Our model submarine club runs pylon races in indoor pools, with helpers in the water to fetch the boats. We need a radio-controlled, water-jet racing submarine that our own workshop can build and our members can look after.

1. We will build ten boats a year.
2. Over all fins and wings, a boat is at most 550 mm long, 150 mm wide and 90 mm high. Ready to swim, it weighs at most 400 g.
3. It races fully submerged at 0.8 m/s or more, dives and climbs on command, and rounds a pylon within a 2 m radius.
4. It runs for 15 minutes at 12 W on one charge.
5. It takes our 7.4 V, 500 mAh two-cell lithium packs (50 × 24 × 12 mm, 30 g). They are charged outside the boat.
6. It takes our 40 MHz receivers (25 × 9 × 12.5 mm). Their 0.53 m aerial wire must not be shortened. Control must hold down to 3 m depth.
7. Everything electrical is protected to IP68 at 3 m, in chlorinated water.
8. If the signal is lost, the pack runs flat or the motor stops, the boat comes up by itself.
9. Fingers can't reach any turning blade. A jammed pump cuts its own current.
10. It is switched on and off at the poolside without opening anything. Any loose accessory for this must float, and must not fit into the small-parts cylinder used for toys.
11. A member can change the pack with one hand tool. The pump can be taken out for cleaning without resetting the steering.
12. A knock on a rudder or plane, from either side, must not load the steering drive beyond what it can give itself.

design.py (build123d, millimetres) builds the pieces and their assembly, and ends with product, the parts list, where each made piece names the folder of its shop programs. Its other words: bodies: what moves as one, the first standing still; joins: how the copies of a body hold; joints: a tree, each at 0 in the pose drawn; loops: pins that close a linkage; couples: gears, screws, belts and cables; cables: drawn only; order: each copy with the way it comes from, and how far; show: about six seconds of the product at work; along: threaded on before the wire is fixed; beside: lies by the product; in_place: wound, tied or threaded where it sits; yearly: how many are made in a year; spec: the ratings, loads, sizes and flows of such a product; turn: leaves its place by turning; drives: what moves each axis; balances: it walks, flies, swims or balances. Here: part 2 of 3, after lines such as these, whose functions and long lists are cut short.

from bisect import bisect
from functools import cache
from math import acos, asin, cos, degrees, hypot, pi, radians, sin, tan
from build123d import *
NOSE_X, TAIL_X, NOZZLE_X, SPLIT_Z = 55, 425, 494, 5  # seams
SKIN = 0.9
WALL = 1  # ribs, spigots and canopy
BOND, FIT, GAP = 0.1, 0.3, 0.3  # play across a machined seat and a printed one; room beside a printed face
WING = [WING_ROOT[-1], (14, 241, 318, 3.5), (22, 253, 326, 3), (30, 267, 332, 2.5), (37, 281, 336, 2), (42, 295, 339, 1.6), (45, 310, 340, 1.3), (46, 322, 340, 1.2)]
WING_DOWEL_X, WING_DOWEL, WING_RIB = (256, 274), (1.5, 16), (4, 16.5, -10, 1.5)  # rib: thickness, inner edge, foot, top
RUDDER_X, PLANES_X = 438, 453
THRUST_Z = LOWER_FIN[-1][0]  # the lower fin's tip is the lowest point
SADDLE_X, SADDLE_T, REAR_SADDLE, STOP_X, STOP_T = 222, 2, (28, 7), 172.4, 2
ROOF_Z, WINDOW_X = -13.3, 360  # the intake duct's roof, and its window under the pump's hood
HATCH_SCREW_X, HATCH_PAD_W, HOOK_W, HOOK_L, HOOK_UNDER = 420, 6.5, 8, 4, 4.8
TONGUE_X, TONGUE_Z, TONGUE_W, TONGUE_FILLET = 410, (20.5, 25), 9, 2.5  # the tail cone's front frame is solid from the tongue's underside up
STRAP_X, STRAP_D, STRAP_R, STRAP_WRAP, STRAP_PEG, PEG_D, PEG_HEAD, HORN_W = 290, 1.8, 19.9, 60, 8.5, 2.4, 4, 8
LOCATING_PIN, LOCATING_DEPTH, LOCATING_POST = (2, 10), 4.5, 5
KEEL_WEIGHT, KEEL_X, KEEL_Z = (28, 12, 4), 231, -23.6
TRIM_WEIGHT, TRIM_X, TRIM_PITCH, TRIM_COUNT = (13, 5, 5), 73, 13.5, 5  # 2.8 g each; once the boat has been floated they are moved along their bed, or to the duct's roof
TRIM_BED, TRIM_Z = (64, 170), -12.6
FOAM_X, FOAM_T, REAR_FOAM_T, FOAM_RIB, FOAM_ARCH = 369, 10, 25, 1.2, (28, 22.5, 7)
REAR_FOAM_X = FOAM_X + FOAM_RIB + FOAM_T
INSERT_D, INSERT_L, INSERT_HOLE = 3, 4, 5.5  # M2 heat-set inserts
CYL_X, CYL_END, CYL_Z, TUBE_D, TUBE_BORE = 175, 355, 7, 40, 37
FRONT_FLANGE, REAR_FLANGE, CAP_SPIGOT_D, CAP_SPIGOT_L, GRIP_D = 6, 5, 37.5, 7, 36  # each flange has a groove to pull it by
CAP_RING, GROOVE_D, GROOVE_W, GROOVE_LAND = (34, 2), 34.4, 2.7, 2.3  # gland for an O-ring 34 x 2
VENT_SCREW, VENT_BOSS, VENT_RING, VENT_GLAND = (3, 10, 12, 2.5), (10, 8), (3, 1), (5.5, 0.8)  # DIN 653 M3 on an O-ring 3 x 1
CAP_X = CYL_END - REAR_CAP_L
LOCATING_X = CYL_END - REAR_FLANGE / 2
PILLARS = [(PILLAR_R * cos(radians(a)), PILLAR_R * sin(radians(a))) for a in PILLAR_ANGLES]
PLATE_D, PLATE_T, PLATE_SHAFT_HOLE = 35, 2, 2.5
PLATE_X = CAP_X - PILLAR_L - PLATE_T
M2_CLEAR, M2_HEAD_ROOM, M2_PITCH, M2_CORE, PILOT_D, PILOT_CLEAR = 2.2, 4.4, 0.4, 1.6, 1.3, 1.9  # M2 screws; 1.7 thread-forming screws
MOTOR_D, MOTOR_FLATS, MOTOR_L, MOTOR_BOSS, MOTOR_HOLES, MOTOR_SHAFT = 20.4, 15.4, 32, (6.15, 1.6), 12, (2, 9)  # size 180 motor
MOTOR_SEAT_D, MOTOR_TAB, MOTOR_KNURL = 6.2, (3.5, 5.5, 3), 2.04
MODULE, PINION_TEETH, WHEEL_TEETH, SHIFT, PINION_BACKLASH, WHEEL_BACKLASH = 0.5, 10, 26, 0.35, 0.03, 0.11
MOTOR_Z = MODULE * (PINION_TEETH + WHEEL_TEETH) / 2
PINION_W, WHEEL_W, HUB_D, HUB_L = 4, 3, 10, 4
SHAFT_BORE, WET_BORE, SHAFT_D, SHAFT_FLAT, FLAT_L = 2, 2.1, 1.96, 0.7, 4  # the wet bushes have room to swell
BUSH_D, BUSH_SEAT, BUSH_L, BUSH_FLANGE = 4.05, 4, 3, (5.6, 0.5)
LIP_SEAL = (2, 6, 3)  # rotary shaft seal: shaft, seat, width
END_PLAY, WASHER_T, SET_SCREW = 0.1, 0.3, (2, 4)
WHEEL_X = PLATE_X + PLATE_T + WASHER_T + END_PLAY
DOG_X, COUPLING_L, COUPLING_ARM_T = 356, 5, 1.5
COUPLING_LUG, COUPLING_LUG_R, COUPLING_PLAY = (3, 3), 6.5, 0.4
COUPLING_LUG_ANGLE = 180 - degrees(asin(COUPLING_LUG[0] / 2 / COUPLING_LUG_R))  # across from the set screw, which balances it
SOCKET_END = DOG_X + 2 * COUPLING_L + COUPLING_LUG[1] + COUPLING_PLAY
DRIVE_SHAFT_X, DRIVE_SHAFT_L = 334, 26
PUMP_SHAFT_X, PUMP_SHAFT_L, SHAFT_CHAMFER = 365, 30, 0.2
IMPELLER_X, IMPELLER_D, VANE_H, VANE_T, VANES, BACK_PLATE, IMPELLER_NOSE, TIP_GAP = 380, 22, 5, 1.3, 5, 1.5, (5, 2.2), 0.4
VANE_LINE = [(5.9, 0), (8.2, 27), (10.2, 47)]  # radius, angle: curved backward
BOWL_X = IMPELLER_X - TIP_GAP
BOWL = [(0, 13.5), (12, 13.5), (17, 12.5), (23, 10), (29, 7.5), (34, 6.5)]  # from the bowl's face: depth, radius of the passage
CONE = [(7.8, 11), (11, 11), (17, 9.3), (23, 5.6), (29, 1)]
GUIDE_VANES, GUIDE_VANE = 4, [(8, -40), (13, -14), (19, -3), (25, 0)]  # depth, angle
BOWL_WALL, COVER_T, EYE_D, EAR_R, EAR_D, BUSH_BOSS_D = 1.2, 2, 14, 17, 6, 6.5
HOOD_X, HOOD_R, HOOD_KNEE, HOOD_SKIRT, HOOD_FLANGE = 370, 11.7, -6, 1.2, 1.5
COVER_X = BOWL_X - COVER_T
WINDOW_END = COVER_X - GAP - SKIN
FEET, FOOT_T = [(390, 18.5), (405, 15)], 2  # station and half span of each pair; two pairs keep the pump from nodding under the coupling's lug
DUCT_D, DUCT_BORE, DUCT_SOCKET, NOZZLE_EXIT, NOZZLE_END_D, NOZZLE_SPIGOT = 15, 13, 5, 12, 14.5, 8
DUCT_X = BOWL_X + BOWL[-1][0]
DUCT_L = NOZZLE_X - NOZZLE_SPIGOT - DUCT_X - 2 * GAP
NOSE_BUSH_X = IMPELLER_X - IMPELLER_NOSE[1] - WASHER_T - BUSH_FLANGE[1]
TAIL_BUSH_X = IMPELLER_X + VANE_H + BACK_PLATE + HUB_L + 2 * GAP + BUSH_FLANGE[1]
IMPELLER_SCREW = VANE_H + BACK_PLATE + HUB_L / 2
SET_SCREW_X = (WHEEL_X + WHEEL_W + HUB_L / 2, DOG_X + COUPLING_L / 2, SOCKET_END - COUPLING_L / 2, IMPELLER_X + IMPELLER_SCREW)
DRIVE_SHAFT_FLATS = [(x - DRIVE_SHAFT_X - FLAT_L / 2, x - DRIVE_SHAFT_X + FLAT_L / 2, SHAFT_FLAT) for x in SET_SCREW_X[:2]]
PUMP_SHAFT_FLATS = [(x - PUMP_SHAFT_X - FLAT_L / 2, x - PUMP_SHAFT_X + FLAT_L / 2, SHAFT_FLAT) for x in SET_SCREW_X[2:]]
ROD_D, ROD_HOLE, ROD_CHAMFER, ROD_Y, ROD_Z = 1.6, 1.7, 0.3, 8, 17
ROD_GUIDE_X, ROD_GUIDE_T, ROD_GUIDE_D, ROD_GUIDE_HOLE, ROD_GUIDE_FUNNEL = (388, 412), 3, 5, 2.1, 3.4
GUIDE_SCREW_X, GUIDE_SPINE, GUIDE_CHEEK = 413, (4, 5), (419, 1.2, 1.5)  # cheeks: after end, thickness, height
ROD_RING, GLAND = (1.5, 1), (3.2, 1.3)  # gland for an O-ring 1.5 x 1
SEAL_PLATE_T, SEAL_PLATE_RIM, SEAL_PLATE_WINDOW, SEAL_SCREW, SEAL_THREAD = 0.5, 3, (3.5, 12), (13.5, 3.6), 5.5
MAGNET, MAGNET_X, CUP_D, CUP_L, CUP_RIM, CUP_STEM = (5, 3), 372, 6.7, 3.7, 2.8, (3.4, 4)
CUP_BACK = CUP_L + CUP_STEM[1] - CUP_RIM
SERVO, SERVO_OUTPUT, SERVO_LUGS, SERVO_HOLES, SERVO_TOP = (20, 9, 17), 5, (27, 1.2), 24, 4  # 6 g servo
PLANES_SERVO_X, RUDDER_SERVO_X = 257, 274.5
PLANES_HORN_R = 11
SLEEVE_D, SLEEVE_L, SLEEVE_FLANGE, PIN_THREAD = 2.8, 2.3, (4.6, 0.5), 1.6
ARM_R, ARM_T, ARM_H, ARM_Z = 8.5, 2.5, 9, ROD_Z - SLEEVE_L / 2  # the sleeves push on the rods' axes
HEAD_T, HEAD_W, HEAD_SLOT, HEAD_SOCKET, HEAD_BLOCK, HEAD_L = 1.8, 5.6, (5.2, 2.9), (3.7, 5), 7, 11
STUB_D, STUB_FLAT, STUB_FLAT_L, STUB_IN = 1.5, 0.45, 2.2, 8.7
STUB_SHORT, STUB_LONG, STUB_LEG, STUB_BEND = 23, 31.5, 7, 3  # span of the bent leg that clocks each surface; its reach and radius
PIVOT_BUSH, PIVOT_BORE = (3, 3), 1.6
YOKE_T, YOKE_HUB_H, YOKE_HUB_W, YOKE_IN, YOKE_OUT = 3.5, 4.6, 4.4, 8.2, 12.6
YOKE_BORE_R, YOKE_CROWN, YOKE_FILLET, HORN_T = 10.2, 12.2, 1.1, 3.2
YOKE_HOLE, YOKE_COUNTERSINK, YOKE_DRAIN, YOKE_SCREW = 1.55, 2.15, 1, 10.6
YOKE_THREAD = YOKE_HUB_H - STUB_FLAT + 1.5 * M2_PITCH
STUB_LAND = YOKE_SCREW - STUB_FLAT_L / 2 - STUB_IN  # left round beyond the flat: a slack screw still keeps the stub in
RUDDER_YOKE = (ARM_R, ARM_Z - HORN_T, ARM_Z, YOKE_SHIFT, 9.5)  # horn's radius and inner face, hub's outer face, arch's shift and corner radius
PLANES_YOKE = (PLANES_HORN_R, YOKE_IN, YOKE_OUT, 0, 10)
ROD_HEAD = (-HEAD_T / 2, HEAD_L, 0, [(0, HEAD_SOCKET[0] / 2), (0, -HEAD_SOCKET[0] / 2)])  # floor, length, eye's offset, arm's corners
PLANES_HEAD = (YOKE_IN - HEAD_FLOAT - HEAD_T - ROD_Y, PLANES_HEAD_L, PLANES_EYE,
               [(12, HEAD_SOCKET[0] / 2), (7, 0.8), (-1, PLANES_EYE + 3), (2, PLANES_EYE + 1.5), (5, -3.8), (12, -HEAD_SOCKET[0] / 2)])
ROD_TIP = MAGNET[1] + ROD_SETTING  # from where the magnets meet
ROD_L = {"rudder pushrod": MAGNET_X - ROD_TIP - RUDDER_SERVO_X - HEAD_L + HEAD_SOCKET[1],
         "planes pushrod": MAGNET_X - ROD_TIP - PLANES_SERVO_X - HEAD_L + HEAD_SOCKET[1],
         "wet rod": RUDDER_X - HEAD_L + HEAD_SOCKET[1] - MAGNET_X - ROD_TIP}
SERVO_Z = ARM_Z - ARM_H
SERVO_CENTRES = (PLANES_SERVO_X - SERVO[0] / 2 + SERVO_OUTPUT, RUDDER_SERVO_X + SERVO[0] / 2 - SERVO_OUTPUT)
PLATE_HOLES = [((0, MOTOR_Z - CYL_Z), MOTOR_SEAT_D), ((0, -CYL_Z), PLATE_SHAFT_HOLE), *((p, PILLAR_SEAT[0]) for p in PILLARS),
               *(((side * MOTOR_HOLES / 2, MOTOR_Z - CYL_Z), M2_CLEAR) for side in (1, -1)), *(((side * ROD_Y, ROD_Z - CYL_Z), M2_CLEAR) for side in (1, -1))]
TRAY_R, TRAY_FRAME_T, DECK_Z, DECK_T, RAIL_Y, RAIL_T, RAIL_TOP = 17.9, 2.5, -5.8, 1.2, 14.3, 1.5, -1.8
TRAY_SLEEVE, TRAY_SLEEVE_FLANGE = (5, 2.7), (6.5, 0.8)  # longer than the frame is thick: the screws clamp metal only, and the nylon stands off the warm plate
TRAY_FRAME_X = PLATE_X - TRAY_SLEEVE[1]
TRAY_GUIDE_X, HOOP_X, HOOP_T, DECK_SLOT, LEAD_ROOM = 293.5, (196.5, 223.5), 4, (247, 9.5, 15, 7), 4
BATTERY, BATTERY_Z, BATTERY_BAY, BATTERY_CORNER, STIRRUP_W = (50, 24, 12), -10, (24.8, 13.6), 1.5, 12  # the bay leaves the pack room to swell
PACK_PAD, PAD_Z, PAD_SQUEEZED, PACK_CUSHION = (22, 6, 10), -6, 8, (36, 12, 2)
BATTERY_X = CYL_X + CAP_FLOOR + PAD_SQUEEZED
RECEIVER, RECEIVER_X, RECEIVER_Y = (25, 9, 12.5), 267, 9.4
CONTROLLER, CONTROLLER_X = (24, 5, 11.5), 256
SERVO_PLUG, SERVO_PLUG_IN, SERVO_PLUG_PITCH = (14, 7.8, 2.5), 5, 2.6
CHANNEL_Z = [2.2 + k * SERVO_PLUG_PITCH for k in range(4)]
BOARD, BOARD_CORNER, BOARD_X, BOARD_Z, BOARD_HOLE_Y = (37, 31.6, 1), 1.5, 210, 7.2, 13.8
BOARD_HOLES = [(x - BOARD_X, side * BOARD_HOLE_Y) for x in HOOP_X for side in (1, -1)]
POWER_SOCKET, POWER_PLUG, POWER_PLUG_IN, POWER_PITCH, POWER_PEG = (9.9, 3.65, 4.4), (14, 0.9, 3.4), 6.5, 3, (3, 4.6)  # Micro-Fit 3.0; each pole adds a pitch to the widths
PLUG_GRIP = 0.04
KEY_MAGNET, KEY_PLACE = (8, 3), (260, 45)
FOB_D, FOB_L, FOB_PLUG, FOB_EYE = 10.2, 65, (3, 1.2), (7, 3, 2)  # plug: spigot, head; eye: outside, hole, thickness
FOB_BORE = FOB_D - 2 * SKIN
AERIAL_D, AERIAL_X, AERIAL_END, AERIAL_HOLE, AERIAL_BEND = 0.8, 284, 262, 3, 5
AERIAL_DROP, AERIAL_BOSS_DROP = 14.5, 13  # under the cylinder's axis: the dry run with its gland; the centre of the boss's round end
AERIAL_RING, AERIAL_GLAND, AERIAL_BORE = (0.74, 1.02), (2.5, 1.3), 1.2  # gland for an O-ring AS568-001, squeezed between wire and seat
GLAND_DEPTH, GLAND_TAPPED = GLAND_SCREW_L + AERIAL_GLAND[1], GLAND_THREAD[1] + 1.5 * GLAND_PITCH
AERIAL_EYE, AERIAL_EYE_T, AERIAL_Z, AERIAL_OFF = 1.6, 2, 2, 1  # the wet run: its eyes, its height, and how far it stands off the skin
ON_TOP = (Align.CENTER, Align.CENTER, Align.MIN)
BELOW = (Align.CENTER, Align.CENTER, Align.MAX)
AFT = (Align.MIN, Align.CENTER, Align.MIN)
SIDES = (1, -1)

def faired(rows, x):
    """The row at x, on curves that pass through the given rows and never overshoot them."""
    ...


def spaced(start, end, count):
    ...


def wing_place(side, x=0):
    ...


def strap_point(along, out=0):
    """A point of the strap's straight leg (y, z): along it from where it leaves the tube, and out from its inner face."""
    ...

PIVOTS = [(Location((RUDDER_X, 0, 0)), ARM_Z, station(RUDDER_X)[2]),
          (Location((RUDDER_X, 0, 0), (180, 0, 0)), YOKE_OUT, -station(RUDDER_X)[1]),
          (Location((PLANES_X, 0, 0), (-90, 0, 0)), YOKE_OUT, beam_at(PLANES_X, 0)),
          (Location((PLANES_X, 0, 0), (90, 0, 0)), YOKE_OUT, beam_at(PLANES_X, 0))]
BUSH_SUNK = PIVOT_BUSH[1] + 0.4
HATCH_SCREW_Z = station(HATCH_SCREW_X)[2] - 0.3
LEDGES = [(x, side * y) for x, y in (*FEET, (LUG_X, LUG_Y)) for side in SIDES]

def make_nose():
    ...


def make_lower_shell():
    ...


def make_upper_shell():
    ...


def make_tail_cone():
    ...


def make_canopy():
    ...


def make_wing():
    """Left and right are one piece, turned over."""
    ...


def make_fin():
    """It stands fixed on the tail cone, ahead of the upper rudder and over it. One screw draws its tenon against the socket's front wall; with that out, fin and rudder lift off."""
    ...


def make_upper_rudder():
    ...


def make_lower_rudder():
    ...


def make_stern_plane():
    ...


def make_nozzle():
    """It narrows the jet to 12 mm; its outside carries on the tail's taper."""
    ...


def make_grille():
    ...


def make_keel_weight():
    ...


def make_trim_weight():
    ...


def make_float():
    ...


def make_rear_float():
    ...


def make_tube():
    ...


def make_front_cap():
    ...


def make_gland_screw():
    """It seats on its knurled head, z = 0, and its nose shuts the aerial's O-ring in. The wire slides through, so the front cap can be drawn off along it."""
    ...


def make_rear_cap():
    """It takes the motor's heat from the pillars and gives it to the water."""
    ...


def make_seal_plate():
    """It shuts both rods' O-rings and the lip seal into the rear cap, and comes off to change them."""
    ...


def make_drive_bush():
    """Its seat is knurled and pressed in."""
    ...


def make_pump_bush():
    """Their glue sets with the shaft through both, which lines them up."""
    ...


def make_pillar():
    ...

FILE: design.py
def make_tray_sleeve():
    """It takes a tray screw's clamp through the nylon frame to the motor plate. Its flange lies on the frame, z = 0; its glue sets with the screw tight."""
    with BuildPart() as sleeve:
        Cylinder(TRAY_SLEEVE_FLANGE[0] / 2, TRAY_SLEEVE_FLANGE[1], align=BELOW)
        Cylinder(TRAY_SLEEVE[0] / 2, TRAY_SLEEVE[1], align=ON_TOP)
        chamfer(sleeve.edges().sort_by(Axis.Z)[-1], SHAFT_CHAMFER)
        Hole(M2_CLEAR / 2)
    return sleeve.part


def make_motor_plate():
    with BuildPart() as plate:
        Cylinder(PLATE_D / 2, PLATE_T, align=ON_TOP)
        for (y, z), d in PLATE_HOLES:
            with Locations((y, z)):
                Hole(d / 2)
    return plate.part


def gear_outline(teeth, shift, backlash):
    """Involute teeth of 20 degrees, the first on +X."""
    pitch, pressure = MODULE * teeth / 2, radians(20)
    base, root, tip = pitch * cos(pressure), pitch + MODULE * (shift - 1.25), pitch + MODULE * (shift + 1)
    thickness = MODULE * (pi / 2 + 2 * shift * tan(pressure)) - backlash

    def flank(r):
        roll = acos(min(base / r, 1))
        return thickness / 2 / pitch + tan(pressure) - pressure - tan(roll) + roll

    def at(r, a):
        return r * cos(a), r * sin(a)

    radii = spaced(max(base, root), tip, 4)
    with BuildSketch() as outline:
        with BuildLine():
            for middle in (2 * pi * k / teeth for k in range(teeth)):
                for way in SIDES:
                    Spline(*(at(r, middle + way * flank(r)) for r in radii))
                    Line(at(root, middle + way * flank(root)), at(radii[0], middle + way * flank(root)))
                RadiusArc(at(tip, middle - flank(tip)), at(tip, middle + flank(tip)), -tip)
                RadiusArc(at(root, middle + flank(root)), at(root, middle + 2 * pi / teeth - flank(root)), -root)
        make_face()
    return outline.sketch


def make_pinion():
    with BuildPart() as pinion:
        extrude(gear_outline(PINION_TEETH, SHIFT, PINION_BACKLASH), PINION_W, dir=(0, 0, 1))
        Hole(MOTOR_SHAFT[0] / 2)  # pressed on the knurl of the motor's shaft
    return pinion.part


def set_screw_hole(z, radius=HUB_D / 2):
    """M2, from +X to the bore."""
    with BuildPart() as hole:
        with Locations(Location((0, 0, z), (0, 90, 0))):
            Cylinder(SET_SCREW[0] / 2, radius + 1, align=ON_TOP)
    return hole.part


def make_wheel():
    with BuildPart() as wheel:
        extrude(gear_outline(WHEEL_TEETH, -SHIFT, WHEEL_BACKLASH), WHEEL_W, dir=(0, 0, 1))
        Cylinder(HUB_D / 2, WHEEL_W + HUB_L, align=ON_TOP)
        Hole(SHAFT_BORE / 2)
        add(set_screw_hole(WHEEL_W + HUB_L / 2), mode=Mode.SUBTRACT)
    return wheel.part


def flatted_shaft(d, length, flats):
    """Along Z from 0, with flats (from, to, distance from the axis) that face +X."""
    with BuildPart() as shaft:
        Cylinder(d / 2, length, align=ON_TOP)
        chamfer(shaft.edges().filter_by(GeomType.CIRCLE), SHAFT_CHAMFER)
        for start, end, flat in flats:
            with Locations((flat, 0, start)):
                Box(d, d, end - start, align=AFT, mode=Mode.SUBTRACT)
    return shaft.part


def make_drive_shaft():
    return flatted_shaft(SHAFT_D, DRIVE_SHAFT_L, DRIVE_SHAFT_FLATS)


def make_pump_shaft():
    return flatted_shaft(SHAFT_D, PUMP_SHAFT_L, PUMP_SHAFT_FLATS)


def stub_shaft(leg_span):
    """Along Z from its inner end; the set screw's flat faces -X, between two shoulders, and the leg points to +X."""
    height = leg_span - STUB_IN
    with BuildPart() as stub:
        with BuildLine(Plane.XZ) as path:
            FilletPolyline((0, 0), (0, height), (STUB_LEG, height), radius=STUB_BEND)
        with BuildSketch():
            Circle(STUB_D / 2)
        sweep(path=path.wire())
        chamfer([end.edge() for end in stub.faces().filter_by(GeomType.PLANE)], SHAFT_CHAMFER)
        with Locations((-STUB_FLAT, 0, STUB_LAND)):
            Box(STUB_D, STUB_D, STUB_FLAT_L, align=(Align.MAX, Align.CENTER, Align.MIN), mode=Mode.SUBTRACT)
    return stub.part


def make_stub_shaft():
    return stub_shaft(STUB_SHORT)


def make_long_stub_shaft():
    return stub_shaft(STUB_LONG)


def crank_outline():
    """The hub, drawn out to the lug."""
    hub, lug = HUB_D / 2, COUPLING_LUG[0] / 2
    slant = acos((hub - lug) / COUPLING_LUG_R)
    with BuildSketch(Plane.XY.rotated((0, 0, COUPLING_LUG_ANGLE))) as outline:
        Circle(hub)
        Polygon(*((x + r * cos(slant), side * r * sin(slant)) for x, r, side in ((0, hub, -1), (COUPLING_LUG_R, lug, -1), (COUPLING_LUG_R, lug, 1), (0, hub, 1))), align=None)
        with Locations((COUPLING_LUG_R, 0)):
            Circle(lug)
    return outline.sketch


def coupling_crank():
    """Each half has one round lug. Going down or up, the dog's lug passes the socket's or turns it aside with the free impeller, and there is no second lug to pocket it; the motor takes up the slack in its first turn."""
    outline = crank_outline()
    with BuildPart() as crank:
        Cylinder(HUB_D / 2, COUPLING_L - COUPLING_ARM_T, align=ON_TOP)
        chamfer(crank.edges().sort_by(Axis.Z)[0], 0.3)
        extrude(outline.moved(Location((0, 0, COUPLING_L))), COUPLING_ARM_T, dir=(0, 0, -1))
        with Locations((0, 0, COUPLING_L)):
            with PolarLocations(COUPLING_LUG_R, 1, COUPLING_LUG_ANGLE):
                Cylinder(COUPLING_LUG[0] / 2, COUPLING_LUG[1], align=ON_TOP)
        Cylinder(SHAFT_BORE / 2, COUPLING_L, align=ON_TOP, mode=Mode.SUBTRACT)
        add(set_screw_hole(COUPLING_L / 2), mode=Mode.SUBTRACT)
    return crank.part


def make_coupling_dog():
    return coupling_crank()


def make_coupling_socket():
    return coupling_crank()


def vane_outline():
    with BuildSketch() as vane:
        with BuildLine(mode=Mode.PRIVATE) as camber:
            ThreePointArc(*((r * cos(radians(a)), r * sin(radians(a))) for r, a in VANE_LINE))
        SlotArc(camber.edge(), VANE_T)
    return vane.sketch


def make_impeller():
    """Open, radial; the vanes' edges are z = 0, and it turns clockwise seen from its eye."""
    vane = vane_outline()
    with BuildPart() as impeller:
        with Locations((0, 0, -VANE_H)):
            Cylinder(IMPELLER_D / 2, BACK_PLATE, align=BELOW)
            Cylinder(HUB_D / 2, BACK_PLATE + HUB_L, align=BELOW)
            Cylinder(IMPELLER_NOSE[0] / 2, VANE_H + IMPELLER_NOSE[1], align=ON_TOP)
        with BuildSketch():
            with PolarLocations(0, VANES):
                add(vane)
        extrude(amount=-VANE_H)
        Hole(SHAFT_BORE / 2)
        add(set_screw_hole(-IMPELLER_SCREW), mode=Mode.SUBTRACT)
    return impeller.part


def bowl_body(rows, grow=0):
    """A round body through rows (depth, radius)."""
    line = [(faired(rows, z)[0] + grow, z) for z in spaced(rows[1][0], rows[-1][0], 8)]
    with BuildPart() as body:
        with BuildSketch(Plane.XZ):
            with BuildLine():
                Spline(*line)
                Polyline(line[-1], (0, rows[-1][0]), (0, rows[0][0]), (rows[0][1] + grow, rows[0][0]), line[0])
            make_face()
        revolve(axis=Axis.Z)
    return body.part


def ear_outline():
    with BuildSketch() as flange:
        Circle(BOWL[0][1] + BOWL_WALL)
        with PolarLocations(EAR_R - 1.5, 3, 90):
            SlotCenterToCenter(3, EAR_D)
    return flange.sketch


def make_pump_bowl():
    """It gathers the impeller's flow round a cone and takes the swirl out. The joint face is z = 0; +Y is up."""
    end = BOWL[-1][0]
    with BuildPart() as vane:
        for depth, angle in GUIDE_VANE:
            with BuildSketch(Plane.XY.offset(depth).rotated((0, 0, angle + 45))):
                with Locations((3, 0)):
                    Rectangle(BOWL[0][1], WALL / cos(radians(angle)), align=(Align.MIN, Align.CENTER))
        loft()
    with BuildPart() as bowl:
        add(bowl_body(BOWL, BOWL_WALL))
        extrude(ear_outline(), INSERT_HOLE + WALL, dir=(0, 0, 1))
        with Locations((0, 0, end - 4)):  # socket for the duct
            Cylinder(DUCT_D / 2 + BOWL_WALL, DUCT_SOCKET + 4, align=ON_TOP)
        with BuildSketch(Plane.XZ):  # feet
            for x, y in FEET:
                with Locations((0, x - BOWL_X)):
                    SlotCenterToCenter(2 * y, EAR_D)
        extrude(amount=-FOOT_T)
        with BuildPart(mode=Mode.SUBTRACT):  # the water's way
            add(bowl_body(BOWL))
            add(bowl_body(CONE), mode=Mode.SUBTRACT)
            with PolarLocations(0, GUIDE_VANES):
                add(vane.part, mode=Mode.SUBTRACT)
        with Locations((0, 0, end + DUCT_SOCKET)):
            Cylinder((DUCT_D + FIT) / 2, DUCT_SOCKET, align=BELOW, mode=Mode.SUBTRACT)
            Cone(DUCT_D / 2, DUCT_D / 2 + 0.4, 0.8, align=BELOW, mode=Mode.SUBTRACT)
        with Locations(Location((0, 0, CONE[0][0]), (180, 0, 0))):  # room for the impeller's hub; seat of the tail bush
            CounterBoreHole((BUSH_D + FIT) / 2, HUB_D / 2 + 0.5, TAIL_BUSH_X - BOWL_X - CONE[0][0], TAIL_BUSH_X - BOWL_X - CONE[0][0] + BUSH_L + 2)
        with PolarLocations(EAR_R, 3, 90):
            Cylinder(INSERT_D / 2, INSERT_HOLE, align=ON_TOP, mode=Mode.SUBTRACT)
        with Locations(*(Location((side * y, FOOT_T, x - BOWL_X), (-90, 0, 0)) for x, y in FEET for side in SIDES)):
            Hole((M2_CLEAR + FIT) / 2, FOOT_T)
    return bowl.part


def hood(inset):
    """The bend from the duct's window up to the pump's eye, so far under its outside; in the cover's place."""
    face, front, lip, heel = (x - BOWL_X for x in (COVER_X, HOOD_X + inset, WINDOW_X + GAP + inset, WINDOW_END - GAP - inset))
    foot, sill, r = ROOF_Z - HOOD_SKIRT, ROOF_Z + WALL, HOOD_R - inset
    with BuildPart() as body:
        with BuildSketch(Plane.YZ):
            Polygon((HOOD_R, face), (HOOD_R, front), (HOOD_KNEE - 0.7 * inset, front), (sill - 0.7 * inset, lip), (foot, lip), (foot, heel), (ROOF_Z + inset, heel), (ROOF_Z + inset, face), align=None)
        extrude(amount=HOOD_R, both=True)
        with BuildSketch():
            SlotCenterPoint((0, foot), (0, 0), 2 * r)
        extrude(amount=lip, mode=Mode.INTERSECT)
    return body.part

def make_pump_cover():
    """The eye, under a closed hood that sits in the intake duct's window and carries the nose bush. The joint face is z = 0; +Y is up."""
    seat, front = NOSE_BUSH_X - BOWL_X, HOOD_X - BOWL_X
    with BuildPart() as cover:
        extrude(ear_outline(), COVER_T, dir=(0, 0, -1))
        with BuildSketch():  # pilot
            Circle(BOWL[0][1] - FIT / 2)
            Circle(BOWL[0][1] - FIT / 2 - BOWL_WALL, mode=Mode.SUBTRACT)
        extrude(amount=1.2)
        chamfer(cover.edges().group_by(Axis.Z)[-1].sort_by(SortBy.RADIUS)[-1], 0.3)
        with Locations(Location((0, 0, -COVER_T), (180, 0, 0))):
            CounterSinkHole(EYE_D / 2, EYE_D / 2 + 1, 2 * COVER_T, 90)
        with BuildPart():
            add(hood(0))
            with Locations((0, ROOF_Z, -COVER_T)):  # flange, which lies on the duct's roof
                Box(2 * (HOOD_R + HOOD_FLANGE), WALL, COVER_X - WINDOW_X + HOOD_FLANGE, align=(Align.CENTER, Align.MIN, Align.MAX))
            add(hood(WALL), mode=Mode.SUBTRACT)
        with BuildSketch(Plane.XY.offset(-COVER_T)):  # back of the hood, where it is wider than the cover
            with Locations((0, ROOF_Z)):
                Rectangle(2 * HOOD_R, -ROOF_Z - EYE_D / 2 + 1, align=(Align.CENTER, Align.MIN))
            Circle(BOWL[0][1], mode=Mode.SUBTRACT)
        extrude(amount=WALL)
        with Locations((0, 0, front)):
            Cylinder(BUSH_BOSS_D / 2, seat - front, align=ON_TOP)
        Hole((BUSH_D + FIT) / 2)
        with PolarLocations(EAR_R, 3, 90):
            Hole((M2_CLEAR + FIT) / 2)
    return cover.part


def make_duct():
    with BuildPart() as duct:
        Cylinder(DUCT_D / 2, DUCT_L, align=ON_TOP)
        Hole(DUCT_BORE / 2)
    return duct.part


def yoke_outline(horn_r, horn_from, top, shift, corner):
    """The arch lies on -X, round the duct; the horn stands out from the +Y hub toward +X."""
    reach = horn_r + YOKE_HUB_W / 2
    with BuildSketch() as outline:
        RectangleRounded(2 * (YOKE_CROWN + shift), 2 * YOKE_OUT, corner)
        with Locations((-shift, 0)):
            Circle(YOKE_BORE_R, mode=Mode.SUBTRACT)
        split(bisect_by=Plane.YZ, keep=Keep.BOTTOM)
        for start, end in ((YOKE_IN, top), (-YOKE_OUT, -YOKE_IN)):
            with Locations((0, (start + end) / 2)):
                Rectangle(YOKE_HUB_W, end - start)
        with Locations((0, horn_from)):
            Rectangle(reach, HORN_T, align=(Align.MIN, Align.MIN))
        face = outline.face()
        roots = [v for v in outline.vertices() if sum(face.is_inside((v.X + dx, v.Y + dy)) for dx in (-0.2, 0.2) for dy in (-0.2, 0.2)) == 3]
        fillet(roots, YOKE_FILLET)
    return outline.sketch


def yoke(horn_r, horn_from, top, shift, corner):
    """It ties two stub shafts together on the pivot Y; the set screws enter from +Z, and press each stub into a metal seat on both sides of the screw."""
    outline = yoke_outline(horn_r, horn_from, top, shift, corner)
    with BuildPart() as part:
        extrude(outline, YOKE_T / 2, both=True)
        with BuildSketch():
            for start, end in ((YOKE_IN, top), (-YOKE_OUT, -YOKE_IN)):
                with Locations((0, (start + end) / 2)):
                    Rectangle(YOKE_HUB_W, end - start)
        extrude(amount=YOKE_HUB_H)
        for end, turn in ((top, -90), (-YOKE_OUT, 90)):  # the stubs stop in the drill's point, which drains inward
            with Locations(Location((0, end, 0), (turn, 0, 0))):
                CounterSinkHole(YOKE_HOLE / 2, YOKE_COUNTERSINK / 2, abs(end) - STUB_IN, 90)
                Hole(YOKE_DRAIN / 2, abs(end) - YOKE_IN)
                with Locations((0, 0, STUB_IN - abs(end))):
                    Cone(0.1, YOKE_HOLE / 2, (YOKE_HOLE / 2 - 0.1) / tan(radians(59)), align=BELOW, mode=Mode.SUBTRACT)
        with Locations(Location((horn_r, 0, 0), (90, 0, 0))):
            Hole(PIN_THREAD / 2)
        with Locations(*((0, side * YOKE_SCREW, YOKE_HUB_H) for side in SIDES)):  # M2, blind
            CounterBoreHole(M2_CORE / 2, SET_SCREW[0] / 2, YOKE_THREAD, YOKE_THREAD + 1.5 * M2_PITCH)
            with Locations((0, 0, -YOKE_THREAD - 1.5 * M2_PITCH)):
                Cone(0.1, M2_CORE / 2, (M2_CORE / 2 - 0.1) / tan(radians(59)), align=BELOW, mode=Mode.SUBTRACT)
    return part.part


def make_rudder_yoke():
    return yoke(*RUDDER_YOKE)


def make_planes_yoke():
    return yoke(*PLANES_YOKE)


def make_pivot_bush():
    with BuildPart() as bush:
        Cylinder(PIVOT_BUSH[0] / 2, PIVOT_BUSH[1], align=BELOW)
        chamfer(bush.edges().sort_by(Axis.Z)[-1], 0.3)
        Hole(PIVOT_BORE / 2)
    return bush.part


def make_pin_sleeve():
    """Screwed to an arm, it runs in a rod head's slot; its flange keeps the head on."""
    with BuildPart() as sleeve:
        Cylinder(SLEEVE_D / 2, SLEEVE_L, align=BELOW)
        with Locations((0, 0, -SLEEVE_L)):
            Cylinder(SLEEVE_FLANGE[0] / 2, SLEEVE_FLANGE[1], align=BELOW)
        Hole(ROD_HOLE / 2)
    return sleeve.part


def head_outline(length, eye_y, arm):
    """The rod's line is X; the slot lies across it at x = 0."""
    half = HEAD_SOCKET[0] / 2
    with BuildSketch() as outline:
        with Locations((0, eye_y)):
            SlotOverall(HEAD_SLOT[0] + HEAD_W - HEAD_SLOT[1], HEAD_W, rotation=90)
        Polygon((length, -half), (length, half), *arm, align=None)
        offset(amount=YOKE_FILLET, kind=Kind.INTERSECTION)
        offset(amount=-YOKE_FILLET)
        with Locations((0, eye_y)):
            SlotOverall(*HEAD_SLOT, rotation=90, mode=Mode.SUBTRACT)
    return outline.sketch


def rod_head(floor, length, eye_y, arm):
    """A slotted plate on z = floor, with a block that the rod is glued into."""
    outline = head_outline(length, eye_y, arm)
    with BuildPart() as head:
        extrude(outline, HEAD_SOCKET[0] / 2, both=True)
        for z, side in ((floor + HEAD_T, Align.MIN), (floor, Align.MAX)):
            with Locations((length - HEAD_BLOCK, 0, z)):
                Box(2 * length, 2 * length, length, align=(Align.MAX, Align.CENTER, side), mode=Mode.SUBTRACT)
        with Locations(Plane.YZ.offset(length)):
            CounterSinkHole(ROD_HOLE / 2, ROD_HOLE / 2 + 0.3, HEAD_SOCKET[1], 90)
    return head.part


def make_rod_head():
    return rod_head(*ROD_HEAD)


def make_planes_rod_head():
    """It reaches aft from the rod and down to the planes' horn."""
    return rod_head(*PLANES_HEAD)


def pushrod(length):
    """The end at z = 0 is threaded for the magnet cup."""
    with BuildPart() as rod:
        Cylinder(ROD_D / 2, length, align=ON_TOP)
        chamfer(rod.edges().filter_by(GeomType.CIRCLE), ROD_CHAMFER)
    return rod.part


def make_rudder_pushrod():
    return pushrod(ROD_L["rudder pushrod"])


def make_planes_pushrod():
    return pushrod(ROD_L["planes pushrod"])


def make_wet_rod():
    return pushrod(ROD_L["wet rod"])


def make_rod_guide():
    """It carries both wet rods from the tail cone's tongue, so the tail comes off the pump with its trim kept. Stations and heights hold."""
    (width, height), (end, cheek, cheek_h), start, top = GUIDE_SPINE, GUIDE_CHEEK, TONGUE_X, TONGUE_Z[0]
    with BuildPart() as guide:
        with Locations((ROD_GUIDE_X[0], 0, top - height)):
            Box(start - ROD_GUIDE_X[0], width, height, align=AFT)
        with Locations((start, 0, top - height)):
            Box(end - start, TONGUE_W + FIT + 2 * cheek, height + cheek_h, align=AFT)
        with BuildSketch(*(Plane.YZ.offset(x) for x in ROD_GUIDE_X)):
            with Locations((0, top)):
                Rectangle(2 * ROD_Y, height, align=(Align.CENTER, Align.MAX))
            with Locations(*((side * ROD_Y, ROD_Z) for side in SIDES)):
                Circle(ROD_GUIDE_D / 2)
        extrude(amount=ROD_GUIDE_T)
        with Locations((start, 0, top)):  # the cheeks straddle the tongue
            Box(end - start, TONGUE_W + FIT, cheek_h, align=AFT, mode=Mode.SUBTRACT)
        with Locations(*(aft(x + ROD_GUIDE_T, side * ROD_Y, ROD_Z) for x in ROD_GUIDE_X for side in SIDES)):
            CounterSinkHole(ROD_GUIDE_HOLE / 2, ROD_GUIDE_FUNNEL / 2, ROD_GUIDE_T, 60)
        with Locations((GUIDE_SCREW_X, 0, top)):
            Hole(INSERT_D / 2, height)
    return guide.part


def make_magnet_cup():
    """The magnet's seat is z = 0. The cup screws onto its rod, which sets the control surface's centre."""
    with BuildPart() as cup:
        with Locations((0, 0, CUP_RIM)):
            Cylinder(CUP_D / 2, CUP_L, align=BELOW)
            Cylinder(CUP_STEM[0] / 2, CUP_L + CUP_STEM[1], align=BELOW)
            chamfer(cup.edges().filter_by(GeomType.CIRCLE).sort_by(Axis.Z)[::5], 0.3)
            CounterBoreHole(ROD_D / 2, (MAGNET[0] + BOND) / 2, CUP_RIM)
    return cup.part


def make_tray():
    """A deck between two rails, from the motor plate forward; the cylinder's axis is X, and stations hold."""
    deck_from, deck_to, bottom = BATTERY_X + BATTERY[0], TRAY_FRAME_X, DECK_Z - DECK_T
    motor_z, bay_z = MOTOR_Z - CYL_Z, BATTERY_Z + BATTERY_BAY[1] / 2
    with BuildPart() as tray:
        with BuildSketch(Plane.YZ.offset(deck_to)):  # frame round the motor
            Circle(TRAY_R)
            with BuildSketch(mode=Mode.SUBTRACT):
                with Locations((0, motor_z)):
                    Circle(MOTOR_D / 2 + 0.3)
                    Rectangle(2 * MOTOR_D, MOTOR_FLATS + 2 * GAP, mode=Mode.INTERSECT)
            with Locations(*((side * ROD_Y, ROD_Z - CYL_Z) for side in SIDES)):
                Circle(ROD_D + 0.4, mode=Mode.SUBTRACT)
            with Locations(*PILLARS):
                Circle((TRAY_SLEEVE[0] + FIT) / 2, mode=Mode.SUBTRACT)
        extrude(amount=TRAY_FRAME_T)
        with Locations(*((HOOP_X[0], side * (RAIL_Y + RAIL_T / 2), bottom) for side in SIDES)):
            Box(deck_to - HOOP_X[0], RAIL_T, RAIL_TOP - bottom, align=AFT)
        with Locations((CONTROLLER_X, -RAIL_Y - RAIL_T / 2, DECK_Z)):  # wall for the speed controller
            Box(CONTROLLER[0], RAIL_T, CONTROLLER[2], align=AFT)
        with Locations((deck_from, 0, bottom)):
            Box(PLATE_X - MOTOR_L + 5 - deck_from, 2 * RAIL_Y, DECK_T, align=AFT)
        for centre in SERVO_CENTRES:
            with Locations((centre, 0, DECK_Z)):
                Box(SERVO_LUGS[0] + 1, SERVO[1], SERVO_Z - CYL_Z - DECK_Z, align=ON_TOP)
        for centre in SERVO_CENTRES:
            with Locations((centre, 0, SERVO_Z - CYL_Z)):
                Box(SERVO[0] + 2 * GAP, SERVO[1] + 2 * GAP, SERVO[2], mode=Mode.SUBTRACT)
                with GridLocations(SERVO_HOLES, 0, 2, 1):
                    Hole(PILOT_D / 2, 6)
            with Locations((centre + SERVO[0] / 2 + GAP, -RAIL_Y, bottom)):  # each servo goes down here with its lead, and slides to the middle
                Box(SERVO[0] + 2 * GAP + LEAD_ROOM, RAIL_Y - SERVO[1] / 2, DECK_T, align=(Align.MAX, Align.MIN, Align.MIN), mode=Mode.SUBTRACT)
        with BuildSketch(Plane.YZ.offset(TRAY_GUIDE_X)):  # guides for the pushrods
            Polygon((RAIL_Y, DECK_Z), (RAIL_Y + RAIL_T, DECK_Z), (RAIL_Y + RAIL_T, 6.5), (ROD_Y + 1.5, ROD_Z - CYL_Z + 1.5), (ROD_Y, ROD_Z - CYL_Z - 2), (RAIL_Y - 1.5, 5), align=None)
            with Locations((ROD_Y, ROD_Z - CYL_Z)):
                Circle(ROD_GUIDE_D / 2)
                Circle(ROD_GUIDE_HOLE / 2, mode=Mode.SUBTRACT)
            mirror(about=Plane.YZ)
        extrude(amount=ROD_GUIDE_T)
        with BuildSketch(*(Plane.YZ.offset(x) for x in HOOP_X)):  # hoops round the battery; they carry the board, and centre the tray in the tube
            Circle(TRAY_R)
            with Locations((0, BOARD_Z)):
                Rectangle(TUBE_D, TUBE_D, align=(Align.CENTER, Align.MAX), mode=Mode.INTERSECT)
                Rectangle(2 * BOARD_HOLE_Y - 4, BOARD_Z - BATTERY_Z - BATTERY_BAY[1] - WALL, align=(Align.CENTER, Align.MAX), mode=Mode.SUBTRACT)
            with Locations((0, -AERIAL_DROP)):
                Circle(AERIAL_EYE / 2, mode=Mode.SUBTRACT)
        extrude(amount=HOOP_T / 2, both=True)
        with Locations((HOOP_X[0], 0, bay_z)):  # stirrup: the pack's floor and end wall, and a roof that keeps the board's pins off it
            Box(deck_from + DECK_T - HOOP_X[0], STIRRUP_W, BATTERY_BAY[1] + 2 * WALL, align=(Align.MIN, Align.CENTER, Align.CENTER))
        with BuildSketch(Plane.YZ.offset(HOOP_X[0] - HOOP_T / 2)):
            with Locations((0, bay_z)):
                RectangleRounded(*BATTERY_BAY, BATTERY_CORNER)
        extrude(amount=deck_from - HOOP_X[0] + HOOP_T / 2, mode=Mode.SUBTRACT)
        with BuildSketch(Plane.YZ.offset(HOOP_X[0] - HOOP_T / 2)):  # lead-in
            with Locations((0, bay_z)):
                RectangleRounded(BATTERY_BAY[0] + 2 * GAP, BATTERY_BAY[1] + 2 * GAP, BATTERY_CORNER + GAP)
        extrude(amount=WALL, taper=20, mode=Mode.SUBTRACT)
        with Locations(*((BOARD_X + x, y, BOARD_Z) for x, y in BOARD_HOLES)):
            Hole(PILOT_D / 2, 5.6)
        with BuildSketch(Plane.XY.offset(DECK_Z)):  # ways for the servos' leads and the aerial
            with Locations(DECK_SLOT[:2]):
                RectangleRounded(*DECK_SLOT[2:], 2)
            with Locations((AERIAL_X, RECEIVER_Y)):
                Circle(AERIAL_HOLE / 2)
        extrude(amount=-DECK_T, mode=Mode.SUBTRACT)
    return tray.part


def make_pack_pad():
    """The front cap presses it on the battery, which holds that against the tray's end wall."""
    with BuildPart() as pad:
        with BuildSketch():
            RectangleRounded(*PACK_PAD[:2], BATTERY_CORNER)
        extrude(amount=PACK_PAD[2])
    return pad.part


def make_pack_cushion():
    """It presses the battery down on the stirrup's floor, and gives as the cells swell."""
    with BuildPart() as cushion:
        with BuildSketch():
            RectangleRounded(*PACK_CUSHION[:2], BATTERY_CORNER)
        extrude(amount=PACK_CUSHION[2])
    return cushion.part


def make_switch_board():
    """Fuse and magnetic main switch."""
    with BuildPart() as board:
        with BuildSketch():
            RectangleRounded(*BOARD[:2], BOARD_CORNER)
            with Locations(*BOARD_HOLES):
                Circle(PILOT_CLEAR / 2, mode=Mode.SUBTRACT)
            with GridLocations(BOARD[0] - 2 * POWER_PEG[1], 0, 2, 1):
                Circle(POWER_PEG[0] / 2, mode=Mode.SUBTRACT)
        extrude(amount=BOARD[2])
    return board.part


def make_fob():
    """The on/off key: the switch magnet is shut in at its closed end, z = 0. It floats, and is too long to swallow"""
    with BuildPart() as fob:
        Cylinder(FOB_D / 2, FOB_L, align=ON_TOP)
        fillet(fob.edges().sort_by(Axis.Z)[0], SKIN)
        with Locations((0, 0, FOB_L)):
            Hole(FOB_BORE / 2, FOB_L - SKIN)
    return fob.part


def make_fob_plug():
    """It seals the fob; its square head keeps that from rolling, and its eye takes a lanyard"""
    (spigot, head), (eye, hole, thickness) = FOB_PLUG, FOB_EYE
    with BuildPart() as stopper:
        Cylinder((FOB_BORE - FIT) / 2, spigot, align=BELOW)
        chamfer(stopper.edges().sort_by(Axis.Z)[0], 0.3)
        Cylinder((FOB_BORE - FIT) / 2 - WALL - GAP, spigot, align=BELOW, mode=Mode.SUBTRACT)
        with BuildSketch():
            RectangleRounded(FOB_D, FOB_D, FOB_D / 3)
        extrude(amount=head)
        with BuildSketch(Plane.XZ):
            with Locations((0, head + eye / 2)):
                Circle(eye / 2)
                Rectangle(eye, eye / 2, align=(Align.CENTER, Align.MAX))
                Circle(hole / 2, mode=Mode.SUBTRACT)
        extrude(amount=thickness / 2, both=True)
    return stopper.part


# Bought parts

def socket_screw(d, length, head_d, key):
    """ISO 4762."""
    with BuildPart() as screw:
        Cylinder(d / 2, length, align=BELOW)
        Cylinder(head_d / 2, d, align=ON_TOP)
        chamfer(screw.edges().filter_by(GeomType.CIRCLE).sort_by(Axis.Z)[::3], d / 10)
        with BuildSketch(Plane.XY.offset(d)):
            RegularPolygon(key / 2, 6, major_radius=False)
        extrude(amount=-0.55 * d, mode=Mode.SUBTRACT)
    return screw.part


def pan_screw(d, length, head_d, head_h, point=0):
    """ISO 7045; with a point, thread-forming."""
    with BuildPart() as screw:
        Cylinder(head_d / 2, head_h, align=ON_TOP)
        fillet(screw.edges().sort_by(Axis.Z)[-1], head_h / 2)
        Cylinder(d / 2, length - point, align=BELOW)
        if point:
            with Locations((0, 0, point - length)):
                Cone(d / 10, d / 2, point, align=BELOW)
        with BuildSketch(Plane.XY.offset(head_h)):
            Rectangle(head_d / 2, d / 5)
            Rectangle(d / 5, head_d / 2)
        extrude(amount=-0.6 * head_h, mode=Mode.SUBTRACT)
    return screw.part


def countersunk_screw(d, length, head_d, key):
    """ISO 10642."""
    with BuildPart() as screw:
        Cylinder(d / 2, length, align=BELOW)
        Cone(d / 2, head_d / 2, (head_d - d) / 2, align=BELOW)
        with BuildSketch():
            RegularPolygon(key / 2, 6, major_radius=False)
        extrude(amount=-0.45 * d, mode=Mode.SUBTRACT)
    return screw.part


def set_screw(d, length):
    """ISO 4026."""
    with BuildPart() as screw:
        Cylinder(d / 2, length, align=BELOW)
        chamfer(screw.edges().sort_by(Axis.Z)[0], 0.12 * d)
        with BuildSketch():
            RegularPolygon(0.225 * d, 6, major_radius=False)
        extrude(amount=-0.39 * length, mode=Mode.SUBTRACT)
    return screw.part


def nut(d, across, height):
    """ISO 4032."""
    with BuildPart() as part:
        with BuildSketch():
            RegularPolygon(across / 2, 6, major_radius=False)
        extrude(amount=height)
        Hole(d / 2)
    return part.part


def ring(bore, d, height, align=ON_TOP):
    """A washer or an insert."""
    with BuildPart() as part:
        Cylinder(d / 2, height, align=align)
        Hole(bore / 2)
    return part.part


def plug(d, length, edge):
    """A dowel or a magnet."""
    with BuildPart() as part:
        Cylinder(d / 2, length, align=ON_TOP)
        chamfer(part.edges().filter_by(GeomType.CIRCLE), edge)
    return part.part


def o_ring(bore, cord):
    with BuildPart() as part:
        Torus((bore + cord) / 2, cord / 2)
    return part.part


def strap():
    """A cord ring as it lies, stretched by a quarter over the tube, whose axis is Z, and round both pegs."""
    half = (PEG_D + STRAP_D) / 2

    def spot(side, along, z):
        y, height = strap_point(along, STRAP_D / 2)
        return side * y, height - CYL_Z, z

    with BuildPart() as cord:
        with BuildLine() as path:
            for side in SIDES:
                ThreePointArc(spot(1, 0, side * half), (0, STRAP_R + STRAP_D / 2, side * half), spot(-1, 0, side * half))
                ThreePointArc(spot(side, STRAP_PEG, half), spot(side, STRAP_PEG + half, 0), spot(side, STRAP_PEG, -half))
                for z in (half, -half):
                    Line(spot(side, 0, z), spot(side, STRAP_PEG, z))
        with BuildSketch(Plane(path.wire() @ 0, z_dir=path.wire() % 0)):
            Circle(STRAP_D / 2)
        sweep(path=path.wire())
    return cord.part


def thumb_screw(d, length, head_d, head_h):
    """DIN 653."""
    with BuildPart() as screw:
        Cylinder(d / 2, length, align=BELOW)
        Cylinder(head_d / 2, head_h, align=ON_TOP)
        chamfer(screw.edges().filter_by(GeomType.CIRCLE).sort_by(Axis.Z)[::3], d / 10)
    return screw.part


def lip_seal():
    """Its lip faces the water, at z = 0."""
    shaft, seat, width = LIP_SEAL[0] / 2 - 0.15, LIP_SEAL[1] / 2 + 0.05, LIP_SEAL[2]
    with BuildPart() as seal:
        with BuildSketch(Plane.XZ):
            Polygon((shaft, 0.8), (shaft + 0.4, 0.2), (shaft + 0.9, 0.2), (shaft + 0.9, width - 0.8), (seat - 0.7, width - 0.8), (seat - 0.7, 0), (seat, 0), (seat, width), (shaft + 0.4, width), align=None)
        revolve(axis=Axis.Z)
    return seal.part


def motor_case():
    """The shaft leaves the front face, z = 0, toward +Z."""
    with BuildPart() as case:
        with BuildSketch():
            Circle(MOTOR_D / 2)
            Rectangle(MOTOR_D, MOTOR_FLATS, mode=Mode.INTERSECT)
        extrude(amount=-MOTOR_L)
        Cylinder(MOTOR_BOSS[0] / 2, MOTOR_BOSS[1], align=ON_TOP)
        with Locations((0, 0, -MOTOR_L)):
            Cylinder(3.5, 2, align=BELOW)
            with Locations(*((side * MOTOR_TAB[0], MOTOR_TAB[1]) for side in SIDES)):
                Box(2, 0.5, MOTOR_TAB[2], align=BELOW)
        with Locations((0, 0, MOTOR_BOSS[1])):
            Hole(MOTOR_SHAFT[0] / 2 + 0.02, 4)
        with Locations((0, 0, -2.4)):
            Cylinder(4.1, MOTOR_L - 4.8, align=BELOW, mode=Mode.SUBTRACT)
        with GridLocations(MOTOR_HOLES, 0, 2, 1):
            Hole(1, 3)
    return case.part


def motor_armature():
    with BuildPart() as armature:
        Cylinder(MOTOR_SHAFT[0] / 2, MOTOR_SHAFT[1], align=ON_TOP)
        Cylinder(MOTOR_SHAFT[0] / 2, 3, align=BELOW)
        with Locations((0, 0, PLATE_T + 2 * END_PLAY)):
            Cylinder(MOTOR_KNURL / 2, PINION_W, align=ON_TOP)
        with Locations((0, 0, -2.5)):
            Cylinder(4, MOTOR_L - 5, align=BELOW)
    return armature.part


def servo_case():
    """Its lugs bear on z = 0, and its output is on Z."""
    with BuildPart() as case:
        with Locations((SERVO[0] / 2 - SERVO_OUTPUT, 0, 0)):
            with Locations((0, 0, SERVO_TOP)):
                Box(*SERVO, align=BELOW)
            fillet(case.edges().filter_by(Axis.Z), 0.8)
            Box(SERVO_LUGS[0], SERVO[1] - 2, SERVO_LUGS[1], align=ON_TOP)
            with GridLocations(SERVO_HOLES, 0, 2, 1):
                Hole(PILOT_CLEAR / 2)
        Cylinder(4, ARM_H - ARM_T - 0.5, align=ON_TOP)
        with Locations((5, 0, 0)):
            Cylinder(2.5, SERVO_TOP + 1.2, align=ON_TOP)
        with Locations((0, 0, ARM_H - ARM_T - 0.5)):
            Hole(2.03, 4)
    return case.part


def servo_arm():
    """The output shaft with its arm along +X."""
    with BuildPart() as arm:
        with BuildSketch(Plane.XY.offset(ARM_H)):
            Circle(3)
            with Locations((ARM_R / 2, 0)):
                SlotCenterToCenter(ARM_R, 4)
            with Locations((ARM_R, 0)):
                Circle(PIN_THREAD / 2, mode=Mode.SUBTRACT)
        extrude(amount=-ARM_T)
        with Locations((0, 0, ARM_H - ARM_T)):
            Cylinder(2, 4.5, align=BELOW)
    return arm.part


def pack(size, corner):
    """A block along +X that lies on z = 0."""
    with BuildPart() as block:
        Box(*size, align=AFT)
        fillet(block.edges().filter_by(Axis.X), corner)
    return block.part


def keyed_plug(size, less=0):
    """Its upper edges are bevelled, so that it goes in one way only."""
    with BuildPart() as body:
        Box(size[0], size[1] - less, size[2] - less, align=(Align.MIN, Align.CENTER, Align.CENTER))
        chamfer(body.edges().filter_by(Axis.X).group_by(Axis.Z)[-1], 0.7)
    return body.part


def receiver():
    with BuildPart() as case:
        add(pack(RECEIVER, 0.5))
        with Locations(*((SERVO_PLUG_IN - SERVO_PLUG[0], 0, z) for z in CHANNEL_Z)):
            add(keyed_plug(SERVO_PLUG, PLUG_GRIP), mode=Mode.SUBTRACT)
    return case.part


def power_plug(poles, less=0):
    return keyed_plug((POWER_PLUG[0], POWER_PLUG[1] + poles * POWER_PITCH, POWER_PLUG[2]), less)


def power_socket(poles):
    """Its mouth is at x = 0."""
    with BuildPart() as housing:
        Box(POWER_SOCKET[0], POWER_SOCKET[1] + poles * POWER_PITCH, POWER_SOCKET[2], align=AFT)
        with Locations((POWER_PEG[1], 0, 0)):
            Cylinder(POWER_PEG[0] / 2 - 0.05, 2, align=BELOW)
        with Locations((POWER_PLUG_IN - POWER_PLUG[0], 0, POWER_SOCKET[2] / 2)):
            add(power_plug(poles, PLUG_GRIP), mode=Mode.SUBTRACT)
    return housing.part


def aft(x, y=0, z=0):
    """A place whose Z points to the tail; its X is the boat's Y."""
    return Location(Plane((x, y, z), x_dir=(0, 1, 0), z_dir=(1, 0, 0)))


def fore(x, y=0, z=0):
    """A place whose Z points to the nose; its X is the boat's -Y."""
    return Location(Plane((x, y, z), x_dir=(0, -1, 0), z_dir=(-1, 0, 0)))


def at(x, y, z):
    """A point of the boat, above the floor."""
    return [x, y, THRUST_Z + z]


ROD_SIDES = {"rudder": -1, "planes": 1}
SERVO_X = {"rudder": RUDDER_SERVO_X, "planes": PLANES_SERVO_X}
EARS = [(EAR_R * cos(radians(a)), EAR_R * sin(radians(a))) for a in (90, 210, 330)]
PIN_H = SLEEVE_L + SLEEVE_FLANGE[1]

if __name__ == "__main__":
    boat = Location((0, 0, THRUST_Z))
    cylinder, key = boat * Location((0, 0, CYL_Z)), aft(*KEY_PLACE, FOB_D / 2)
    over, half_turn, to_fin = Location((0, 0, 0), (180, 0, 0)), Location((0, 0, 0), 180), Location((0, 0, 0), (90, 0, 0))
    pivots = [boat * place for place, _, _ in PIVOTS]
    yokes = [boat * fore(RUDDER_X), boat * Location(Plane((PLANES_X, 0, 0), x_dir=(0, 0, 1), z_dir=(-1, 0, 0)))]
    rods = [boat * Location((0, side * ROD_Y, ROD_Z)) for side in ROD_SIDES.values()]
    arms = [boat * Location((SERVO_X[name], 0, SERVO_Z), side * 90) for name, side in ROD_SIDES.items()]
    pins = [*(place * Location((ARM_R, 0, ARM_H)) for place in arms),
            yokes[0] * Location((ARM_R, ARM_Z, 0), (-90, 0, 0)), yokes[1] * Location((PLANES_HORN_R, YOKE_IN, 0), (90, 0, 0))]
    sockets = [cylinder * Location((BOARD_X, 0, BOARD_Z + BOARD[2]), turn) * Location((-BOARD[0] / 2, 0, 0)) for turn in (0, 180)]
    plugs = [place * Location((POWER_PLUG_IN - POWER_PLUG[0], 0, POWER_SOCKET[2] / 2)) for place in sockets]
    wing, stern_plane, stub, weight, foam = make_wing(), make_stern_plane(), make_stub_shaft(), make_trim_weight(), make_float()
    drive_bush, pump_bush, pivot_bush, pillar, tray_sleeve = make_drive_bush(), make_pump_bush(), make_pivot_bush(), make_pillar(), make_tray_sleeve()
    head, wet_rod, cup, sleeve, lock_nut = make_rod_head(), make_wet_rod(), make_magnet_cup(), make_pin_sleeve(), nut(ROD_D, 3.2, 1.3)
    insert, grub, magnet, dowel = ring(2, INSERT_D, INSERT_L, BELOW), set_screw(*SET_SCREW), plug(*MAGNET, 0.2), plug(*WING_DOWEL, 0.15)
    cap_screw, tray_screw, seal_screw = socket_screw(2, 6, 3.8, 1.5), socket_screw(2, 20, 3.8, 1.5), pan_screw(2, 5, 4, 1.6)
    arm_screw, horn_screw = socket_screw(PIN_THREAD, 5, 3, 1.5), socket_screw(PIN_THREAD, 6, 3, 1.5)
    motor_screw, tapping_screw, washer = pan_screw(2, 4, 4, 1.6), pan_screw(1.7, 6, 3.2, 1.4, 1.4), ring(2.2, 5, WASHER_T)
    cap_ring, rod_ring, servo, arm = o_ring(*CAP_RING), o_ring(*ROD_RING), servo_case(), servo_arm()
    servo_plug = keyed_plug(SERVO_PLUG)
    assembly = Compound(children=[
        boat * make_lower_shell(),  # Lower shell-1
        boat * make_upper_shell(),  # Upper shell-1
        boat * make_nose(),  # Nose-1
        boat * make_tail_cone(),  # Tail cone-1
        boat * make_canopy(),  # Canopy-1
        *[boat * wing_place(side, WING[0][1]) * wing for side in SIDES],  # Wing
        *[boat * wing_place(side, x) * Location((0, WING[0][0] + WING_DOWEL[1] / 2, 0)) * to_fin * dowel for side in SIDES for x in WING_DOWEL_X],  # Wing dowel
        boat * aft(SADDLE_X + SADDLE_T) * make_grille(),  # Grille-1
        boat * Location((KEEL_X, 0, KEEL_Z)) * make_keel_weight(),  # Keel weight-1
        *[boat * Location((TRIM_X + k * TRIM_PITCH, 0, TRIM_Z)) * weight for k in range(TRIM_COUNT)],  # Trim weight
        *[boat * aft(x) * foam for x in (FOAM_X - FOAM_T, FOAM_X + FOAM_RIB)],  # Float
        boat * aft(REAR_FOAM_X) * make_rear_float(),  # Rear float-1
        key * make_fob(),  # Fob-1
        key * Location((0, 0, SKIN)) * plug(*KEY_MAGNET, 0.2),  # Switch magnet-1
        key * Location((0, 0, FOB_L)) * make_fob_plug(),  # Fob plug-1
        boat * Location((LOCATING_X, 0, CYL_Z - TUBE_D / 2 + LOCATING_DEPTH)) * over * plug(*LOCATING_PIN, 0.2),  # Locating pin-1
        cylinder * aft(STRAP_X) * strap(),  # Strap-1
        boat * Location((HATCH_SCREW_X, 0, HATCH_SCREW_Z)) * countersunk_screw(2, 6, 4.48, 1.3),  # Hatch screw-1
        boat * Location((HATCH_SCREW_X, 0, TONGUE_Z[1])) * insert,  # Insert-1

        *[boat * fore(BOWL_X, y, z) * insert for y, z in EARS],  # Insert
        *[boat * Location((x, y, 0)) * insert for x, y in LEDGES],  # Insert
        boat * Location((GUIDE_SCREW_X, 0, TONGUE_Z[0])) * insert,  # Insert-11
        boat * aft(BOWL_X) * make_pump_bowl(),  # Pump bowl-1
        boat * aft(BOWL_X) * make_pump_cover(),  # Pump cover-1
        *[boat * fore(COVER_X, y, z) * cap_screw for y, z in EARS],  # Cap screw
        *[boat * Location((x, y, FOOT_T)) * cap_screw for x, y in LEDGES],  # Cap screw
        boat * Location((GUIDE_SCREW_X, 0, TONGUE_Z[0] + FOOT_T)) * cap_screw,  # Cap screw-10
        *[boat * place * pump_bush for place in (fore(NOSE_BUSH_X), aft(TAIL_BUSH_X))],  # Pump bush
        *[boat * aft(x) * washer for x in (NOSE_BUSH_X + BUSH_FLANGE[1], PLATE_X + PLATE_T)],  # Thrust washer
        boat * fore(IMPELLER_X) * half_turn * make_impeller(),  # Impeller-1
        boat * aft(PUMP_SHAFT_X) * make_pump_shaft(),  # Pump shaft-1
        boat * fore(SOCKET_END) * half_turn * make_coupling_socket(),  # Coupling socket-1
        boat * aft(DOG_X) * make_coupling_dog(),  # Coupling dog-1
        boat * aft(DRIVE_SHAFT_X) * make_drive_shaft(),  # Drive shaft-1
        boat * aft(WHEEL_X) * make_wheel(),  # Wheel-1
        *[boat * Location((x, 0, 0), (-90, 0, 0)) * Location((0, 0, SHAFT_FLAT + SET_SCREW[1])) * grub for x in SET_SCREW_X],  # Set screw
        *[place * Location((0, side * YOKE_SCREW, STUB_FLAT + SET_SCREW[1])) * grub for place in yokes for side in SIDES],  # Set screw
        boat * aft(DUCT_X) * make_duct(),  # Duct-1
        boat * aft(NOZZLE_X) * make_nozzle(),  # Nozzle-1
        pivots[0] * to_fin * make_fin(),  # Fin-1
        pivots[0] * to_fin * make_upper_rudder(),  # Upper rudder-1
        pivots[1] * to_fin * make_lower_rudder(),  # Lower rudder-1
        *[place * to_fin * stern_plane for place in pivots[2:]],  # Stern plane
        pivots[0] * Location((0, 0, STUB_IN)) * make_long_stub_shaft(),  # Long stub shaft-1
        *[place * Location((0, 0, STUB_IN)) * stub for place in pivots[1:]],  # Stub shaft
        *[boat * place * Location((0, 0, outside - BUSH_SUNK)) * over * pivot_bush for place, _, outside in PIVOTS],  # Pivot bush
        yokes[0] * make_rudder_yoke(),  # Rudder yoke-1
        yokes[1] * make_planes_yoke(),  # Planes yoke-1
        *[place * over * sleeve for place in pins],  # Pin sleeve
        *[place * Location((0, 0, PIN_H)) * arm_screw for place in pins[:2]],  # Arm screw
        *[place * Location((0, 0, PIN_H)) * horn_screw for place in pins[2:]],  # Horn screw
        *[place * Location((x, 0, 0)) * head for place, x in zip(rods, SERVO_X.values())],  # Rod head
        rods[0] * Location((RUDDER_X, 0, 0), 180) * head,  # Rod head-3
        rods[1] * Location(Plane((PLANES_X, 0, 0), x_dir=(-1, 0, 0), z_dir=(0, 1, 0))) * make_planes_rod_head(),  # Planes rod head-1
        rods[0] * fore(MAGNET_X - ROD_TIP) * make_rudder_pushrod(),  # Rudder pushrod-1
        rods[1] * fore(MAGNET_X - ROD_TIP) * make_planes_pushrod(),  # Planes pushrod-1
        *[place * aft(MAGNET_X + ROD_TIP) * wet_rod for place in rods],  # Wet rod
        boat * make_rod_guide(),  # Rod guide-1
        *[place * side * cup for side in (aft(MAGNET_X - MAGNET[1]), fore(MAGNET_X + MAGNET[1])) for place in rods],  # Magnet cup
        *[place * side * lock_nut for side in (fore(MAGNET_X - MAGNET[1] - CUP_BACK), aft(MAGNET_X + MAGNET[1] + CUP_BACK)) for place in rods],  # Lock nut
        *[place * aft(x) * magnet for x in (MAGNET_X - MAGNET[1], MAGNET_X) for place in rods],  # Magnet
        cylinder * aft(CYL_X + FRONT_FLANGE) * make_tube(),  # Tube-1
        cylinder * aft(CYL_X) * make_front_cap(),  # Front cap-1
        cylinder * fore(CYL_END) * make_rear_cap(),  # Rear cap-1
        *[cylinder * place * Location((0, 0, GROOVE_LAND + GROOVE_W / 2)) * cap_ring for place in (aft(CYL_X + FRONT_FLANGE), fore(CYL_END - REAR_FLANGE))],  # Cap O-ring
        cylinder * aft(CYL_X - VENT_BOSS[1] + VENT_GLAND[1] / 2) * o_ring(*VENT_RING),  # Vent O-ring-1
        cylinder * fore(CYL_X - VENT_BOSS[1]) * thumb_screw(*VENT_SCREW),  # Vent screw-1
        cylinder * aft(CYL_X - VENT_BOSS[1] + GLAND_DEPTH - AERIAL_GLAND[1] / 2, 0, -AERIAL_DROP) * o_ring(*AERIAL_RING),  # Gland O-ring-1
        cylinder * fore(CYL_X - VENT_BOSS[1], 0, -AERIAL_DROP) * make_gland_screw(),  # Gland screw-1
        *[place * aft(CYL_END - GLAND[1] / 2) * rod_ring for place in rods],  # Rod O-ring
        cylinder * aft(CYL_END) * make_seal_plate(),  # Seal plate-1
        *[cylinder * aft(CYL_END + SEAL_PLATE_T, side * SEAL_SCREW[0], SEAL_SCREW[1]) * seal_screw for side in SIDES],  # Seal screw
        *[boat * place * drive_bush for place in (aft(CAP_X), fore(CYL_END - LIP_SEAL[2] - BUSH_FLANGE[1]))],  # Drive bush
        boat * fore(CYL_END) * lip_seal(),  # Lip seal-1
